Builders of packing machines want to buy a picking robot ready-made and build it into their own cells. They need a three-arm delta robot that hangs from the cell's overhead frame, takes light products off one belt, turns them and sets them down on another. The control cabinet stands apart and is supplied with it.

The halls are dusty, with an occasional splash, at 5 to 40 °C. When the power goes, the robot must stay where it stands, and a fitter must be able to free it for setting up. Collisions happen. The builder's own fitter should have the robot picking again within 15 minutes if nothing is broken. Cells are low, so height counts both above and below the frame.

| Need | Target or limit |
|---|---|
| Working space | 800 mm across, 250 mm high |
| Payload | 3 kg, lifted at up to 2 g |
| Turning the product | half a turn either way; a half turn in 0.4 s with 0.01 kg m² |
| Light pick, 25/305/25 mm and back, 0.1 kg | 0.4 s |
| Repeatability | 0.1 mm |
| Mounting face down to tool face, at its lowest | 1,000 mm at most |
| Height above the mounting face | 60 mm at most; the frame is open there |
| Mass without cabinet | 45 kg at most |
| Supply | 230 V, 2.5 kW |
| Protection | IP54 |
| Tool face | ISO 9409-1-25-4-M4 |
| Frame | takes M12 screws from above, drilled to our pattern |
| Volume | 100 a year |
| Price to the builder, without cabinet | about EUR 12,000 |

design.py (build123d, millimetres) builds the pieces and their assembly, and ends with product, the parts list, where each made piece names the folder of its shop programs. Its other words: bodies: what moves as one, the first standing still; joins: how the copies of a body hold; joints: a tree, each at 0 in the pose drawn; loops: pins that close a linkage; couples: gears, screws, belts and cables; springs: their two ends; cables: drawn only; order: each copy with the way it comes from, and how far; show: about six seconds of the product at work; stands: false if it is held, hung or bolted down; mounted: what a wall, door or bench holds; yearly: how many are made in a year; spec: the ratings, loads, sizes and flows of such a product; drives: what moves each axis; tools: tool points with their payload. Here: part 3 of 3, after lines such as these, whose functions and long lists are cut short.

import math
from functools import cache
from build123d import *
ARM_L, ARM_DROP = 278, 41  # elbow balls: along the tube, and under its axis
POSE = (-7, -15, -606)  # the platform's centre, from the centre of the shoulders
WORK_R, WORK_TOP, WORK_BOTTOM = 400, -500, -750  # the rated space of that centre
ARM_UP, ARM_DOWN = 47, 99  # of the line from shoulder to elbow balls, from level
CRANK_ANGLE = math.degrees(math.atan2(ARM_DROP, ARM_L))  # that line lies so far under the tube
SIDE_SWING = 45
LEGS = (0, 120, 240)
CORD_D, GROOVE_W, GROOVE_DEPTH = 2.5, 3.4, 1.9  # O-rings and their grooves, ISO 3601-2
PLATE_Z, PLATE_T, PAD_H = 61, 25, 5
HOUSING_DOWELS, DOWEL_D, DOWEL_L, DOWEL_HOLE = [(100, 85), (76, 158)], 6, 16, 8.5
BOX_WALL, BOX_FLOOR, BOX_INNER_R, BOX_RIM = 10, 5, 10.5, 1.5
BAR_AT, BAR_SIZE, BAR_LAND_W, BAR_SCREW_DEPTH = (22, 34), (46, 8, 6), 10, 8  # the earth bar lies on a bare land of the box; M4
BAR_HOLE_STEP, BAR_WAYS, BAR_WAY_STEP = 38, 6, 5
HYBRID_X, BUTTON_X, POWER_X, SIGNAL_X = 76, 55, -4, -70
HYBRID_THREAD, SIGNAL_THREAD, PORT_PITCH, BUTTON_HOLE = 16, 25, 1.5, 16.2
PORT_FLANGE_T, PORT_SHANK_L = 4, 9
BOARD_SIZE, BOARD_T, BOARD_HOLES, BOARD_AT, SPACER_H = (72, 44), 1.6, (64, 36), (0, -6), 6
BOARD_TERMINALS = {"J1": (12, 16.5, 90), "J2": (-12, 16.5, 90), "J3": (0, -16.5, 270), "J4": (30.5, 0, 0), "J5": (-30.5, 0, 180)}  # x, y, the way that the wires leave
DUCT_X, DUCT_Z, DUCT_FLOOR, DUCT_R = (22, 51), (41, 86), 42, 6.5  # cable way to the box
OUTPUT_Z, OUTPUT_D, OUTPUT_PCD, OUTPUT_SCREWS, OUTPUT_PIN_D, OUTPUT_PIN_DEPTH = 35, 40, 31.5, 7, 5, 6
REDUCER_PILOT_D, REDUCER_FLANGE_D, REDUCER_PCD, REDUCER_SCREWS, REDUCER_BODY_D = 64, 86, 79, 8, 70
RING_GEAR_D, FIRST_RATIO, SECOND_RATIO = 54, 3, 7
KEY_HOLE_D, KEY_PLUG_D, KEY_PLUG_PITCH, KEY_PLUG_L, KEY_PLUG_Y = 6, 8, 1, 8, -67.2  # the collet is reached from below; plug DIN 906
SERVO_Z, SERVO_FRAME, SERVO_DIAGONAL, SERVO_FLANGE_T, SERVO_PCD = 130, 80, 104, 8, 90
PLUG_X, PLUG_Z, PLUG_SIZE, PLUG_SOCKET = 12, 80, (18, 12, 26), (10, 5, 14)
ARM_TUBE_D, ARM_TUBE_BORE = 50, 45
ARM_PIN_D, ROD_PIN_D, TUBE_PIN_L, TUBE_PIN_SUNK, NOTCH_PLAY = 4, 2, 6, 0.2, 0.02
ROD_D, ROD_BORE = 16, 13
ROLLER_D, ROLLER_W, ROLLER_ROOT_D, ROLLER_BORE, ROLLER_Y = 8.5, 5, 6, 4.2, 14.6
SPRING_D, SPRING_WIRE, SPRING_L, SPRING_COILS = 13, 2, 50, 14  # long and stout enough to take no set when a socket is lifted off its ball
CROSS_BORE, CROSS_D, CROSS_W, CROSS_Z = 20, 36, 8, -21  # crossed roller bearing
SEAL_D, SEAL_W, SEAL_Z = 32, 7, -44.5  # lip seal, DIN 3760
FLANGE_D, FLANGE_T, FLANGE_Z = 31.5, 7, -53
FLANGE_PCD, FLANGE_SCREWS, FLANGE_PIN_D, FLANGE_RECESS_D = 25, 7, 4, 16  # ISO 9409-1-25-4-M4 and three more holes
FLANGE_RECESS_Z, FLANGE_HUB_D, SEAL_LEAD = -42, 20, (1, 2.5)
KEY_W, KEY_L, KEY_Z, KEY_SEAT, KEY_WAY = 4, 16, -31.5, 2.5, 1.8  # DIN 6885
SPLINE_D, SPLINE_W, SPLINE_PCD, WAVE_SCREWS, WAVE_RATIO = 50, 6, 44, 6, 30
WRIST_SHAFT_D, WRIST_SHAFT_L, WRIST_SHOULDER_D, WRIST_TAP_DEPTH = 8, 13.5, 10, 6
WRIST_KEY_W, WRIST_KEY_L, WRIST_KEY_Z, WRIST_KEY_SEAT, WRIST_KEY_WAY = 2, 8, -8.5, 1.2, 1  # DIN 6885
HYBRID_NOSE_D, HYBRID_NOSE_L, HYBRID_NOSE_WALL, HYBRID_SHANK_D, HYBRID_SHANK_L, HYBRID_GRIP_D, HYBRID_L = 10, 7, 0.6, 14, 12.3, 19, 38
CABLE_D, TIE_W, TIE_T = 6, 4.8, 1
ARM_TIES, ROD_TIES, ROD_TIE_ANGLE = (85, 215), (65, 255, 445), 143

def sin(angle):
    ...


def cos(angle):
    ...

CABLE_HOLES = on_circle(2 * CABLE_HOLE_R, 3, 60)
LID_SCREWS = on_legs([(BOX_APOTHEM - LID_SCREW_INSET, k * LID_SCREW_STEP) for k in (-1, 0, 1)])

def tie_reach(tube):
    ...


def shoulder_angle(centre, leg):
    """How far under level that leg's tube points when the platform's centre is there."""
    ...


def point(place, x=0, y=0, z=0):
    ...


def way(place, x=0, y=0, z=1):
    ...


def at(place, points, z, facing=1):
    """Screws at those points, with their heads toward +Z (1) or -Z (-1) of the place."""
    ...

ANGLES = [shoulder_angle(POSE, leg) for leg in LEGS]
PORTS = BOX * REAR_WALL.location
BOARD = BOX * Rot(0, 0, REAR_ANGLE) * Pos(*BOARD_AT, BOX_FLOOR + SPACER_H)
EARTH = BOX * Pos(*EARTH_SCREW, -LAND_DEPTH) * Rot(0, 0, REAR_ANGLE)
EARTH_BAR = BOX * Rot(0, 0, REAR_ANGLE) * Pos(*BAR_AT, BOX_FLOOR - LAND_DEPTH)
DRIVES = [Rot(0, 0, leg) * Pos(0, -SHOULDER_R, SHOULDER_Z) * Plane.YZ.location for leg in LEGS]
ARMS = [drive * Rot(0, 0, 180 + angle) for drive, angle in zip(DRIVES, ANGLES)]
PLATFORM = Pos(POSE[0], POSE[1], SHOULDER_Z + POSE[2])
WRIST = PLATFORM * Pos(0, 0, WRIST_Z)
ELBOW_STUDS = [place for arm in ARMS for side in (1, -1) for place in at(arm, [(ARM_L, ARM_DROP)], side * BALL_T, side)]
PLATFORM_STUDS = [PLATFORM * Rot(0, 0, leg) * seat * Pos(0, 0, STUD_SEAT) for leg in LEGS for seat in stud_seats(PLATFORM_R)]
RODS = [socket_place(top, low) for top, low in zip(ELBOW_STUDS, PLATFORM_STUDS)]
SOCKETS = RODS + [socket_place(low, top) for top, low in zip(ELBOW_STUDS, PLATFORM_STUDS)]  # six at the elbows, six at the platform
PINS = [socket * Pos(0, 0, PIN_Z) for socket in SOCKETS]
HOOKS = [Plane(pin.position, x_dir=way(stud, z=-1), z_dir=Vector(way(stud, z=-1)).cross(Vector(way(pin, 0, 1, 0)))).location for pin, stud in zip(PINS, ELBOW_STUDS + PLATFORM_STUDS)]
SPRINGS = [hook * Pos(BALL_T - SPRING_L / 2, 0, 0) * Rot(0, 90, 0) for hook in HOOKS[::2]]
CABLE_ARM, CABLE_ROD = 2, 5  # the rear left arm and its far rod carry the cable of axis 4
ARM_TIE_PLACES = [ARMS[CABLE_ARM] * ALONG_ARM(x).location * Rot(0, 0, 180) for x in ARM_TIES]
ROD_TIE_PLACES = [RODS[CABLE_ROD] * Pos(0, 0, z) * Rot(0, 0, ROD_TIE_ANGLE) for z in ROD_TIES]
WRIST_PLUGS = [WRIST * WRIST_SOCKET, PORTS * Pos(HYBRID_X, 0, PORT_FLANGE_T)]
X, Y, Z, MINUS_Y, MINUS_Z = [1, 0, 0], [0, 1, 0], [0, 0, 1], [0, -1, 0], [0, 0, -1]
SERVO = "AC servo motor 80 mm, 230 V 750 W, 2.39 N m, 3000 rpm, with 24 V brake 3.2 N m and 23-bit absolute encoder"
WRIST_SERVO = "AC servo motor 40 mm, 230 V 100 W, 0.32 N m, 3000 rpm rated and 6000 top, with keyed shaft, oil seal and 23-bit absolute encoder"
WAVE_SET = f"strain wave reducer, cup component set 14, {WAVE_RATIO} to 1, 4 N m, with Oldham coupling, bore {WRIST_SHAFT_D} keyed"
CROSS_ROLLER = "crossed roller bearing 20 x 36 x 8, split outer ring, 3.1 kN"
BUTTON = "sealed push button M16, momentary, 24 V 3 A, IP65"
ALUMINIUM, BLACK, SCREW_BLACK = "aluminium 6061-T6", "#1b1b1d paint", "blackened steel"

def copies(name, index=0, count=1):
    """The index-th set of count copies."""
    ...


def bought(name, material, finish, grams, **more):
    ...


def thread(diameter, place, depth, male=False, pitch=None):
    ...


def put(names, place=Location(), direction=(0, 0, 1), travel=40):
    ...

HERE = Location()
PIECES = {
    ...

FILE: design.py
    "Servo encoder": bought(SERVO, "plastic", "green plastic", 60),
    "Power plug": bought("servo motor plug, keyed, power and brake, 6 pins, 250 V 15 A", "plastic", "black plastic", 12),
    "Encoder plug": bought("servo encoder plug, keyed, 7 pins, 30 V 2 A", "plastic", "black plastic", 10),
    "Wrist servo case": bought(WRIST_SERVO, "aluminium", "black paint", 150),
    "Wrist servo stator": bought(WRIST_SERVO, "electrical steel and copper", "copper", 170),
    "Wrist servo rotor": bought(WRIST_SERVO, "steel", "bright steel", 70, threads=[thread(3, place, WRIST_TAP_DEPTH) for place in at(HERE, [(0, 0)], -WRIST_SHAFT_L, -1)]),
    "Wrist servo encoder": bought(WRIST_SERVO, "plastic", "green plastic", 20),
    "Wrist plug": bought("push-pull hybrid cable plug, keyed, power and encoder, 10 pins, shielded, 250 V 5 A, IP67", "plastic", "black plastic", 16),
    "Wrist socket": bought("push-pull hybrid panel socket, keyed, power and encoder, 10 pins, shielded, 250 V 5 A, IP67", "nickel brass", "nickel", 16, threads=[thread(HYBRID_THREAD, HERE, PORT_SHANK_L, True, PORT_PITCH)]),
    "Circular spline": bought(WAVE_SET, "cast iron", "grey steel", 45),
    "Flexspline": bought(WAVE_SET, "alloy steel", "bright steel", 18, flexible=True),
    "Wave generator": bought(WAVE_SET, "bearing steel", "bright steel", 27),
    "Cross roller outer ring": bought(CROSS_ROLLER, "bearing steel", "ground steel", 23.6),
    "Cross roller inner ring": bought(CROSS_ROLLER, "bearing steel", "ground steel", 16.4),
    "Lip seal": bought(f"rotary shaft seal {FLANGE_HUB_D} x {SEAL_D} x {SEAL_W}, type A, nbr", "rubber", "black rubber", 7),
    "Box O-ring": bought(f"O-ring 190 x {CORD_D}, NBR 70", "rubber NBR", "black rubber", 3.7),
    "Cap O-ring": bought(f"O-ring 52 x {CORD_D}, NBR 70", "rubber NBR", "black rubber", 1),
    "Port O-ring": bought(f"O-ring 13 x {CORD_D}, NBR 70", "rubber NBR", "black rubber", 0.3),
    "Cover sleeve": bought("headed compression limiter for M3, 5 x 3.4 x 4, head 7 x 0.8, steel", "steel", SCREW_BLACK, 0.5),
    "Key plug": bought("taper screw plug DIN906 M8x1, steel, hexagon socket 4", "mild steel S235", SCREW_BLACK, 2.5, threads=[thread(KEY_PLUG_D, HERE, KEY_PLUG_L, True, KEY_PLUG_PITCH)]),
    "Key": bought(f"parallel key DIN6885 A {KEY_W} x {KEY_W} x {KEY_L}, steel C45", "steel", "bright steel", 1.9),
    "Motor key": bought(f"parallel key DIN6885 A {WRIST_KEY_W} x {WRIST_KEY_W} x {WRIST_KEY_L}, steel C45", "steel", "bright steel", 0.2),
    "Earth bar": bought(f"earth terminal bar, brass, {BAR_WAYS} ways, 4 mm2, 63 A", "brass", "brass", 17),
    "Earth washer": bought("spring lock washer M5, DIN 127 B, 5.1 x 9.2 x 1.2", "spring steel", "zinc steel", 0.4),
    "Power socket": bought("heavy-duty connector, bulkhead housing size 16 A, 16 pins and earth, 250 V 16 A", "aluminium", "dark grey paint", 130),
    "Encoder socket": bought("circular connector M27, 26 pins, shielded, panel, front mount, 50 V, 4 A, IP67", "nickel brass", "nickel", 65, threads=[thread(SIGNAL_THREAD, HERE, PORT_SHANK_L, True, PORT_PITCH)]),
    "Release button body": bought(BUTTON, "stainless steel 304", "stainless steel", 13.7, threads=[thread(16, HERE, 15, True, 1)]),
    "Release button": bought(BUTTON, "stainless steel 304", "stainless steel", 2.3),
    "Release button nut": bought(BUTTON, "nickel brass", "nickel", 2.4, threads=[thread(16, HERE, 3, False, 1)]),
    "Earth tag": bought("crimp ring terminal M5, 1.5-2.5 mm2", "copper", "tin", 1.2),
    "Board spacer": bought("nylon spacer sleeve 6 x 3.2 x 6", "pa66", "white plastic", 0.2),
    "Arm cable tie": bought("cable tie 4.8 x 250, nylon, 220 N", "pa66", "black plastic", 1.3, flexible=True),
    "Rod cable tie": bought("cable tie 4.8 x 200, nylon, 220 N", "pa66", "black plastic", 0.6, flexible=True),
    "Housing dowel": {"bought": f"ISO2338 {DOWEL_D}x{DOWEL_L}"},
    "Hub dowel": {"bought": f"ISO2338 {OUTPUT_PIN_D}x12"},
    "Arm pin": {"bought": f"ISO2338 {ARM_PIN_D}x{TUBE_PIN_L}", "finish": SCREW_BLACK},
    "Rod pin": {"bought": f"ISO2338 {ROD_PIN_D}x{TUBE_PIN_L}", "finish": SCREW_BLACK},
    "Lid screw": {"bought": "ISO10642 M3x10", "finish": SCREW_BLACK},
    "Flange screw": {"bought": "ISO10642 M5x16", "finish": SCREW_BLACK},
    "Earth screw": {"bought": "ISO4762 M5x12", "finish": "zinc steel"},
    "Earth bar screw": {"bought": "ISO4762 M4x16", "finish": "zinc steel"},
    **{name: {"bought": f"ISO4762 {size}", "finish": SCREW_BLACK} for name, size in {
        "Box screw": "M5x12", "Board screw": "M3x12", "Power socket screw": "M3x12", "Housing bolt": "M8x25", "Reducer screw": "M4x16", "Collet screw": "M5x12",
        "Adapter screw": "M5x16", "Servo screw": "M6x20", "Cover screw": "M3x12", "Hub screw": "M5x25", "Nose screw": "M3x12", "Spline screw": "M3x16",
        "Flexspline screw": "M3x8", "Motor shaft screw": "M3x8", "Wrist servo screw": "M4x12", "Cap screw": "M3x8"}.items()},
}


def each(names, index=0):
    """Copies of several pieces; a name may come with its count."""
    return [copy for name in names for copy in (copies(name, index) if isinstance(name, str) else copies(name[0], index, name[1]))]


ROD_END = ["Socket", "Rod pin", "Liner", "Anchor pin"]


def rod_parts(k):
    return copies("Rod", k) + each(ROD_END, k) + each(ROD_END, k + 6) + (copies("Rod cable tie", 0, len(ROD_TIES)) if k == CABLE_ROD else [])


WRIST_FIXED = ["Wrist servo case", "Wrist servo stator", "Wrist servo encoder"]
BODIES = {
    "frame": ["Base plate-1"],
    "release button": ["Release button-1"],
    **{f"arm {k + 1}": each(["Reducer output", "Arm hub", ("Hub screw", OUTPUT_SCREWS), "Hub dowel", "Arm tube", ("Arm pin", 2), "Elbow", ("Ball stud", 2)], k) + (copies("Arm cable tie", 0, len(ARM_TIES)) if k == CABLE_ARM else []) for k in range(3)},
    **{f"carrier {k + 1}": copies("Reducer carrier", k) for k in range(3)},
    **{f"rotor {k + 1}": each(["Servo rotor", "Reducer input", "Collet screw"], k) for k in range(3)},
    **{f"rod {k + 1}": rod_parts(k) for k in range(6)},
    **{f"spring link {k + 1}": each(["Spring", ("Hook", 2), ("Roller", 4)], k) for k in range(6)},
    "platform": each(["Platform", "Nose", ("Nose screw", 4), "Cross roller outer ring", "Lip seal", "Circular spline", "Spline ring", ("Spline screw", WAVE_SCREWS), "Motor mount", *WRIST_FIXED, ("Wrist servo screw", 4),
                      "Wrist plug", "Cap O-ring", "Motor cap", "Port O-ring", ("Cap screw", 3)]) + copies("Ball stud", 1, 6),
    "tool": each(["Tool flange", "Output shaft", "Key", "Bearing washer", "Flange washer", "Flange screw", "Cross roller inner ring", "Flexspline", "Clamp ring", ("Flexspline screw", WAVE_SCREWS)]),
    "wrist rotor": each(["Wrist servo rotor", "Motor key", "Wave generator", "Motor shaft washer", "Motor shaft screw"]),
}

# The shoulders' ranges hold one by one; the controller also keeps the platform in its rated space, and the rods within SIDE_SWING
SWING = {"tilt": [-SIDE_SWING, SIDE_SWING], "lean": [-SIDE_SWING, SIDE_SWING], "turn": [-100, 100]}
JOINTS = [
    *[{"name": f"shoulder {k + 1}", "type": "hinge", "on": "frame", "moves": f"arm {k + 1}", "at": point(drive, z=OUTPUT_Z + 15), "axis": way(drive), "range": [round(limit - CRANK_ANGLE - angle, 1) for limit in (-ARM_UP, ARM_DOWN)]}
      for k, (drive, angle) in enumerate(zip(DRIVES, ANGLES))],
    *[{"name": f"{part} {k + 1}", "type": "hinge", "on": "frame", "moves": f"{part} {k + 1}", "at": point(drive, z=z), "axis": way(drive)} for k, drive in enumerate(DRIVES) for part, z in (("carrier", 88), ("rotor", SERVO_Z + 6))],
    *[{"name": f"elbow ball {k + 1}", "type": "ball", "on": f"arm {k // 2 + 1}", "moves": f"rod {k + 1}", "at": point(stud), "axis": way(stud), "range": SWING} for k, stud in enumerate(ELBOW_STUDS)],
    {"name": "platform ball 1", "type": "ball", "on": "rod 1", "moves": "platform", "at": point(PLATFORM_STUDS[0]), "axis": way(PLATFORM_STUDS[0]), "range": SWING},
    *[{"name": f"hook pivot {k + 1}", "type": "hinge", "on": f"rod {2 * (k % 3) + 1}", "moves": f"spring link {k + 1}", "at": point(pin), "axis": way(pin, 0, 1, 0), "range": [-SIDE_SWING, SIDE_SWING]} for k, pin in enumerate(PINS[::2])],
    {"name": "tool turn", "type": "hinge", "on": "platform", "moves": "tool", "at": point(PLATFORM, z=CROSS_Z + CROSS_W / 2), "axis": Z, "range": [-180, 180]},
    {"name": "wrist rotor", "type": "hinge", "on": "platform", "moves": "wrist rotor", "at": point(WRIST, z=3), "axis": Z},
    {"name": "brake release", "type": "slide", "on": "frame", "moves": "release button", "at": point(PORTS, BUTTON_X, 0, 2), "axis": way(PORTS, z=-1), "range": [0, 2.5]},
]
LOOPS = [
    # A ball has no axis; that of its rod is given
    *[{"between": [f"rod {k + 1}", "platform"], "type": "ball", "at": point(PLATFORM_STUDS[k]), "axis": way(RODS[k])} for k in range(1, 6)],
    *[{"between": [f"spring link {k + 1}", f"rod {2 * (k % 3) + 2}"], "at": point(pin, y=y), "axis": way(pin, 0, 1, 0)} for k, pin in enumerate(PINS[1::2]) for y in (ROLLER_Y, -ROLLER_Y)],
]
COUPLES = [
    *[{"follows": f"carrier {k}", "drive": f"shoulder {k}", "ratio": SECOND_RATIO, "between": [f"Reducer carrier-{k}", f"Reducer output-{k}"], "unit": True} for k in (1, 2, 3)],
    *[{"follows": f"rotor {k}", "drive": f"carrier {k}", "ratio": FIRST_RATIO, "between": [f"Reducer input-{k}", f"Reducer carrier-{k}"], "unit": True} for k in (1, 2, 3)],
    {"follows": "wrist rotor", "drive": "tool turn", "ratio": -WAVE_RATIO, "between": ["Wave generator-1", "Flexspline-1"], "unit": True},
]
JOINS = [
    *[[f"Arm tube-{k}", f"{end}-{k}", "glue"] for k in (1, 2, 3) for end in ("Arm hub", "Elbow")],
    *[[f"Rod-{k % 6 + 1}", f"Socket-{k + 1}", "glue"] for k in range(12)],
    *[[f"{part}-{k + 1}", f"Socket-{k + 1}", how] for k in range(12) for part, how in (("Liner", "snap"), ("Anchor pin", "press"), ("Rod pin", "press"))],
    # The eyes are opened, laid round the rollers and closed with pliers, so that a hook stays on when its spring is off
    *[[f"Hook-{k // 2 + 1}", f"Roller-{k + 1}", "crimp"] for k in range(24)],
    *[[f"Housing dowel-{k + 1}", f"Drive housing-{k // 2 + 1}", "press"] for k in range(6)],
    *[[f"Hub dowel-{k}", f"Arm hub-{k}", "press"] for k in (1, 2, 3)],
    *[[f"Arm pin-{k + 1}", f"{'Elbow' if k % 2 else 'Arm hub'}-{k // 2 + 1}", "press"] for k in range(6)],
    *[[f"Reducer input-{k}", f"Servo rotor-{k}", "clamp"] for k in (1, 2, 3)],
    # The motors' plugs are pushed on and then latched or screwed down
    *[[f"{plug}-{k}", f"Servo case-{k}", "press"] for k in (1, 2, 3) for plug in ("Power plug", "Encoder plug")],
    ["Wrist plug-1", "Wrist servo case-1", "press"], ["Wrist plug-2", "Wrist socket-1", "press"],
    ["Lip seal-1", "Nose-1", "press"],
    *[[tie, f"Arm tube-{CABLE_ARM + 1}", "tie"] for tie in copies("Arm cable tie", 0, len(ARM_TIES))],
    *[[tie, f"Rod-{CABLE_ROD + 1}", "tie"] for tie in copies("Rod cable tie", 0, len(ROD_TIES))],
]


def shoulder_steps(k):
    drive, arm, n = DRIVES[k], ARMS[k], k + 1
    return [
        {"group": f"reducer {n}", "steps": [
            {"put": each(["Reducer case", "Reducer output", "Reducer carrier", "Reducer input", ("Reducer output bearing", 2), "Reducer input bearing", "Reducer seal"], k)},
            put(copies("Collet screw", k), drive, MINUS_Y)]},
        {"group": f"upper arm {n}", "steps": [
            {"group": f"pinned elbow {n}", "steps": [{"put": copies("Elbow", k)}, put(copies("Arm pin", 2 * k + 1), arm)]},
            {"put": copies("Arm hub", k)}, put(copies("Hub dowel", k), arm), put(copies("Arm pin", 2 * k), arm), put(copies("Arm tube", k), arm, X, 50), put([f"@pinned elbow {n}"], arm, X, 50),
            *[put(copies("Ball stud", j), ELBOW_STUDS[j]) for j in (2 * k, 2 * k + 1)]]},
        {"group": f"shoulder {n}", "steps": [
            {"put": copies("Drive housing", k)}, put(copies("Housing dowel", k, 2)), put([f"@reducer {n}"], drive, Z, 130), put(copies("Reducer screw", k, REDUCER_SCREWS), drive, Z, 110),
            put(copies("Motor adapter", k), drive), put(copies("Adapter screw", k, 4), drive, Z, 50),
            put(each(["Servo case", "Servo stator", "Servo rotor", "Servo front bearing", "Servo rear bearing", "Servo brake", "Servo encoder"], k), drive, Z, 60),
            put(copies("Servo screw", k, 4), drive, Z, 130), put(copies("Key plug", k), drive, MINUS_Y, 15),  # the collet is tightened before its plug goes in
            put([f"@upper arm {n}"], drive, MINUS_Z, 20), put(copies("Hub screw", k, OUTPUT_SCREWS), drive, MINUS_Z, 80)]},
        put([f"@shoulder {n}"], HERE, MINUS_Z, 60), put(copies("Housing bolt", k, 4), travel=60),
        put(each(["Power plug", "Encoder plug"], k), travel=12),
        put(copies("Cover gasket", k), drive, Z, 130), put(copies("Motor cover", k), drive, Z, 130), put(copies("Cover sleeve", k, 4), drive, Z, 130), put(copies("Cover screw", k, 4), drive, Z, 130)]


def rod_group(k):
    steps = [{"put": copies("Rod", k)}]
    for j in (k, k + 6):
        socket = SOCKETS[j]
        steps += [{"group": f"pinned socket {j + 1}", "steps": [{"put": copies("Socket", j)}, put(copies("Rod pin", j), socket, X, 20)]}]
        steps += [put([f"@pinned socket {j + 1}"], socket, MINUS_Z), put(copies("Liner", j), socket, X, 20), put(copies("Anchor pin", j), socket, Y)]
        steps += [put(copies("Roller", 2 * j + i), HOOKS[j], (0, side, 0), 15) for i, side in enumerate((1, -1))]
        steps += [{"put": copies("Hook", j), "in_place": "opened"}]
    return {"group": f"forearm rod {k + 1}", "steps": steps}

PLATFORM_GROUP = {"group": "platform", "steps": [
    {"group": "spindle", "steps": [
        {"put": ["Nose-1"]}, put(["Cross roller outer ring-1", "Cross roller inner ring-1"]),
        {"group": "keyed shaft", "steps": [{"put": ["Output shaft-1"]}, put(["Key-1"], HERE, X)]}, put(["@keyed shaft"], travel=60),
        put(["Bearing washer-1"], HERE, MINUS_Z, 50), put(["Lip seal-1"], HERE, MINUS_Z), put(["Tool flange-1"], HERE, MINUS_Z, 50), put(["Flange washer-1"], HERE, MINUS_Z), put(["Flange screw-1"], HERE, MINUS_Z)]},
    {"group": "wrist motor", "steps": [
        {"put": each([*WRIST_FIXED, "Wrist servo rotor"])}, put(["Motor key-1"], HERE, X),
        *[put(copies(name), HERE, MINUS_Z) for name in ("Motor mount", "Wave generator", "Motor shaft washer", "Motor shaft screw")]]},
    {"put": ["Platform-1"]}, *[put(copies("Ball stud", k + 6), stud, Z, 14) for k, stud in enumerate(PLATFORM_STUDS)],
    put(["@spindle"], HERE, MINUS_Z), put(copies("Nose screw", 0, 4), HERE, MINUS_Z, 60),
    put(["Circular spline-1"]), put(["Spline ring-1"]), put(copies("Spline screw", 0, WAVE_SCREWS)), put(["Flexspline-1"]), put(["Clamp ring-1"]), put(copies("Flexspline screw", 0, WAVE_SCREWS)),
    put(["@wrist motor"]), put(copies("Wrist servo screw", 0, 4), travel=90),
    put(["Cap O-ring-1"], travel=100), put(["Motor cap-1"], travel=100), put(copies("Cap screw", 0, 3), travel=110), put(["Port O-ring-1"], HERE, Y)]}

ORDER = [
    {"put": ["Base plate-1"]}, put(copies("Foot", 0, 6)),
    *[step for k in range(3) for step in shoulder_steps(k)],
    put(["Box O-ring-1"]), put(["Junction box-1"]), put(copies("Box screw", 0, 3), travel=70), put(["Earth tag-1"], travel=70), put(["Earth washer-1"], travel=70), put(["Earth screw-1"], travel=70),
    put(["Earth bar-1"], travel=70), put(copies("Earth bar screw", 0, 2), travel=70),
    put(copies("Board spacer", 0, 4), travel=70), put(["Brake board-1"], travel=70), put(copies("Board screw", 0, 4), travel=70),
    put(["Power socket-1", "Encoder socket-1", "Wrist socket-1"], PORTS), put(copies("Power socket screw", 0, 4), PORTS),
    put(["Release button body-1", "Release button-1"], PORTS), {"put": ["Release button nut-1"], "path": [[28 * v for v in way(PORTS, z=-1)], [0, 0, 50]]},
    put(["Lid gasket-1"]), put(["Box lid-1"]), put(copies("Lid screw", 0, len(LID_SCREWS))),
    PLATFORM_GROUP, *[rod_group(k) for k in range(6)],
    put(["@forearm rod 1"], ELBOW_STUDS[0], Z, 12), put(["@platform"], ELBOW_STUDS[0], MINUS_Z, 12),
    *[put([f"@forearm rod {k + 1}"], ELBOW_STUDS[k], Z, 12) for k in range(1, 6)],
    *[put(copies("Spring", k), HOOKS[2 * k], Y) for k in range(6)],
    *[put(copies("Wrist plug", k), place) for k, place in enumerate(WRIST_PLUGS)],  # the ends of the cable of axis 4
    {"put": copies("Arm cable tie", 0, len(ARM_TIES)) + copies("Rod cable tie", 0, len(ROD_TIES)), "in_place": "tied"},
]


def move_to(x, y, z, turn, seconds):
    """A move of the platform's centre, and of the tool's angle."""
    return {"move": {**{f"shoulder {k + 1}": round(shoulder_angle((x, y, z), leg) - ANGLES[k], 2) for k, leg in enumerate(LEGS)}, "tool turn": turn}, "seconds": seconds}


def via(body, place, where, heading):
    return [body, point(place, *where), way(place, *heading)]


def cable(diameter, colour, *through):
    return {"d": diameter, "finish": f"{colour} rubber", "through": list(through)}


def in_box(where, heading):
    """From the rear wall's ports: x along the wall, y up, z outward."""
    return via("frame", PORTS, where, heading)


def terminal(name, leaving=1):
    x, y, angle = BOARD_TERMINALS[name]
    return via("frame", BOARD, (x, y, BOARD_T + 3), (leaving * cos(angle), leaving * sin(angle), 0))


def earth_way(k, heading):
    return via("frame", EARTH_BAR, ((k - (BAR_WAYS - 1) / 2) * BAR_WAY_STEP, BAR_SIZE[1] / 2, BAR_SIZE[2] / 2), heading)


def from_servo(k, plug_x, room_x, hole_x):
    """From a plug, over the motor and the reducer, and up through the duct and the base plate."""
    plug_y, hole_z = SERVO_FRAME / 2 + 5, CABLE_HOLES[2][0]
    return [via("frame", DRIVES[k], (plug_x, plug_y, SERVO_Z + PLUG_Z - PLUG_SIZE[2] / 2), MINUS_Z), via("frame", DRIVES[k], (room_x, plug_y, DUCT_Z[1] + 4), MINUS_Z),
            via("frame", DRIVES[k], (hole_x, PLATE_Z + 6, hole_z), Y), via("frame", DRIVES[k], (hole_x, PLATE_Z + PLATE_T + BOX_FLOOR, hole_z), Y)]


POWER_ENDS = [[in_box((-2, 4, -138), Z), in_box((POWER_X, 4, -16), Z)],
              [in_box((-56, 4, -28), (1, 0, -0.1)), in_box((-26, 4, -16), (0.6, 0, 0.8))],
              [in_box((58, 12, -38), (-1, 0, -0.4)), in_box((24, 8, -40), (-1, 0, 0.3)), in_box((6, 4, -16), Z)]]
BRAKE_ENDS = [[in_box((0, -4, -146), Z), terminal("J3", -1)],
              [in_box((-70, -3, -36), (0.5, 0, -0.85)), terminal("J4", -1)],
              [in_box((70, -3, -38), (-0.5, 0, -0.85)), terminal("J5", -1)]]
ENCODER_ENDS = [[in_box((-6, 12, -136), (-0.3, 0, 1)), in_box((-56, 10, -60), (-0.5, 0, 0.85)), in_box((SIGNAL_X, 1, -9), Z)],
                [in_box((SIGNAL_X - 1, -1, -11), (0.85, 0, 0.5))],
                [in_box((62, 17, -40), (-1, 0, -0.5)), in_box((-40, 16, -54), (-1, 0, 0)), in_box((SIGNAL_X + 1, 2, -9), Z)]]
ARM_BODY, ROD_BODY = f"arm {CABLE_ARM + 1}", f"rod {CABLE_ROD + 1}"

# Rails, all from the cabinet (230 V, 2.5 kW; controller, four servo drivers and safety relay), which is left out:
#   servo drivers 1 to 3, 230 V, 4.8 A rated and 14.4 A peak: power socket (16 A) > power cable 4 x 0.75 > power plug > shoulder motor; each trips on its encoder's temperature, and shorts its motor's windings while its torque is off
#   servo driver 4, 230 V, 1.1 A rated, its peak set to 1.4 A for the reducer's 9 N m: power socket > wrist socket > hybrid cable along arm 3 and rod 6, with a wrist plug at each end > wrist motor
#   24 V, 1.5 A, the brake relay's make contact and 0 V: power socket > J1 of the brake board > J3 to J5 > brake cable > power plug > brake, 0.45 A each
#   24 V > J2 > release button > all three brakes, to move the arms onto their setting pins with the drivers off
#   5 V, 0.2 A each, back-up cell and data pair: encoder socket (4 x 6 of its 26 pins, the screens on its shell) > encoder cable (axis 4: wrist socket and hybrid cable) > encoder
#   earth: power socket > earth bar on the box > earth tag on the base plate, and a core of each motor's cable; both lands are bare, under contact grease
#   The stop button is the cell's: its safety relay lets the drivers stop the arms (category 1), then takes their torque off and drops the brake relay.
CABLES = [
    # The cores are crimped to the sockets' contacts and screwed into the board's terminals and the earth bar; each cable is drawn whole up to its socket
    *[cable(6, "orange", *from_servo(k, PLUG_X + 4, 36, 46), *POWER_ENDS[k]) for k in range(3)],
    *[cable(4, "black", *from_servo(k, PLUG_X - 4, 30.5, 40.7), *BRAKE_ENDS[k]) for k in range(3)],
    *[cable(5, "green", *from_servo(k, -PLUG_X, 25.5, 35.8), *ENCODER_ENDS[k]) for k in range(3)],
    cable(4, "black", in_box((-20, -6, -16), MINUS_Z), terminal("J1", -1)),
    cable(3, "black", in_box((BUTTON_X, 0, -33), MINUS_Z), in_box((36, -5, -46), (-1, -0.2, 0.1)), in_box((22, -9, -43), (-1, -0.2, 0)), terminal("J2", -1)),
    cable(3, "yellow", in_box((POWER_X - 28, -7, -16), MINUS_Z), earth_way(BAR_WAYS - 1, MINUS_Y)),
    cable(3, "yellow", earth_way(0, Y), via("frame", EARTH, (34, 4, BOX_FLOOR + 5), (-1, -0.4, -0.2)), via("frame", EARTH, (18, 0, 2.4), (-1, 0, 0))),
    cable(3, "green", in_box((HYBRID_X, 3, -PORT_SHANK_L), MINUS_Z), in_box((50, 14, -36), (-1, 0, 0)), in_box((-52, 12, -34), (-1, -0.2, 0)), in_box((SIGNAL_X + 2, -2, -PORT_SHANK_L), Z)),
    cable(4, "orange", in_box((POWER_X + 27, -3, -16), MINUS_Z), in_box((50, 6, -44), X), in_box((HYBRID_X, -2, -PORT_SHANK_L), Z)),
    cable(CABLE_D, "black", via("frame", WRIST_PLUGS[1], (0, 0, HYBRID_L), Z),
          in_box((33, -16, 104), (-0.6, -0.8, 0.3)), via(ARM_BODY, ARMS[CABLE_ARM], (31, -43, -38), (-0.2, 0.3, 0.9)), via(ARM_BODY, ARMS[CABLE_ARM], (47, -36, -1), (0.9, 0.1, 0.5)),  # the shoulder's loop
          *[via(ARM_BODY, tie, (tie_reach(ARM_TUBE_D), 0, 0), Z) for tie in ARM_TIE_PLACES],
          via(ARM_BODY, ARMS[CABLE_ARM], (ARM_L + 4, -30, -28), (1, 0.7, -0.9)), via(ROD_BODY, RODS[CABLE_ROD], (-22, 16, 0), (0.1, -0.1, 1)),
          *[via(ROD_BODY, tie, (tie_reach(ROD_D), 0, 0), Z) for tie in ROD_TIE_PLACES],
          via("platform", PLATFORM, (-50, 165, 50), (0.9, -0.3, -0.3)), via("platform", WRIST_PLUGS[0], (0, 0, HYBRID_L), MINUS_Z)),  # the platform's loop, one open bow from the last tie
]

product = {
    "name": "Four-axis delta picking robot, 800 mm, 3 kg",
    "yearly": 100,
    "pieces": PIECES,
    "bodies": BODIES,
    "joins": JOINS,
    "joints": JOINTS,
    "loops": LOOPS,
    "couples": COUPLES,
    # Each spring pulls its pair of rods together, with about 90 N, through the two hooks of its link
    "springs": [{"copy": f"Spring-{k + 1}", "from": [f"spring link {k + 1}", point(place)], "to": [f"spring link {k + 1}", point(place, z=SPRING_L)]} for k, place in enumerate(SPRINGS)],
    "drives": [
        *[{"joint": f"shoulder {k}", "by": [f"Servo stator-{k}", f"Servo rotor-{k}"], "rated": 47, "peak": 141, "speed": 857, "brake": True} for k in (1, 2, 3)],  # 2.39 and 7.16 N m x 21 x 0.94
        {"joint": "tool turn", "by": ["Wrist servo stator-1", "Wrist servo rotor-1"], "rated": 4, "peak": 9, "speed": 1200, "brake": False},  # the reducer's torques; 6000 rpm / 30
    ],
    "tools": [{"on": "Tool flange-1", "at": point(PLATFORM, z=FLANGE_Z), "payload_kg": 3}],
    "cables": CABLES,
    "order": ORDER,
    "show": [move_to(-300, 0, -640, 0, 0.7), move_to(-300, 0, WORK_BOTTOM, 0, 0.4), move_to(-300, 0, -640, 0, 0.4), move_to(0, 0, -600, 90, 0.4), move_to(300, 0, -640, 180, 0.4), move_to(300, 0, WORK_BOTTOM, 180, 0.4),
             move_to(300, 0, -640, 180, 0.4), move_to(0, -WORK_R, -640, 0, 0.7), move_to(0, -WORK_R, WORK_BOTTOM, 0, 0.4), move_to(0, 0, WORK_TOP, -90, 0.6), move_to(0, WORK_R, WORK_BOTTOM, -180, 0.6), move_to(*POSE, 0, 0.7)],
    "stands": False,
    "mounted": copies("Foot", 0, 6),
    "spec": {"grams": 44000, "volts": 230, "watts": 2500, "ip": 54, "mates": [["Tool flange-1", f"PCD {FLANGE_PCD}"], ["Tool flange-1", "M4"], ["Foot-1", "M12"]],
             "loads": [{"on": "Tool flange-1", "newtons": 90, "way": MINUS_Z, "at": point(PLATFORM, z=FLANGE_Z)}]},  # the payload, lifted at 2 g
}
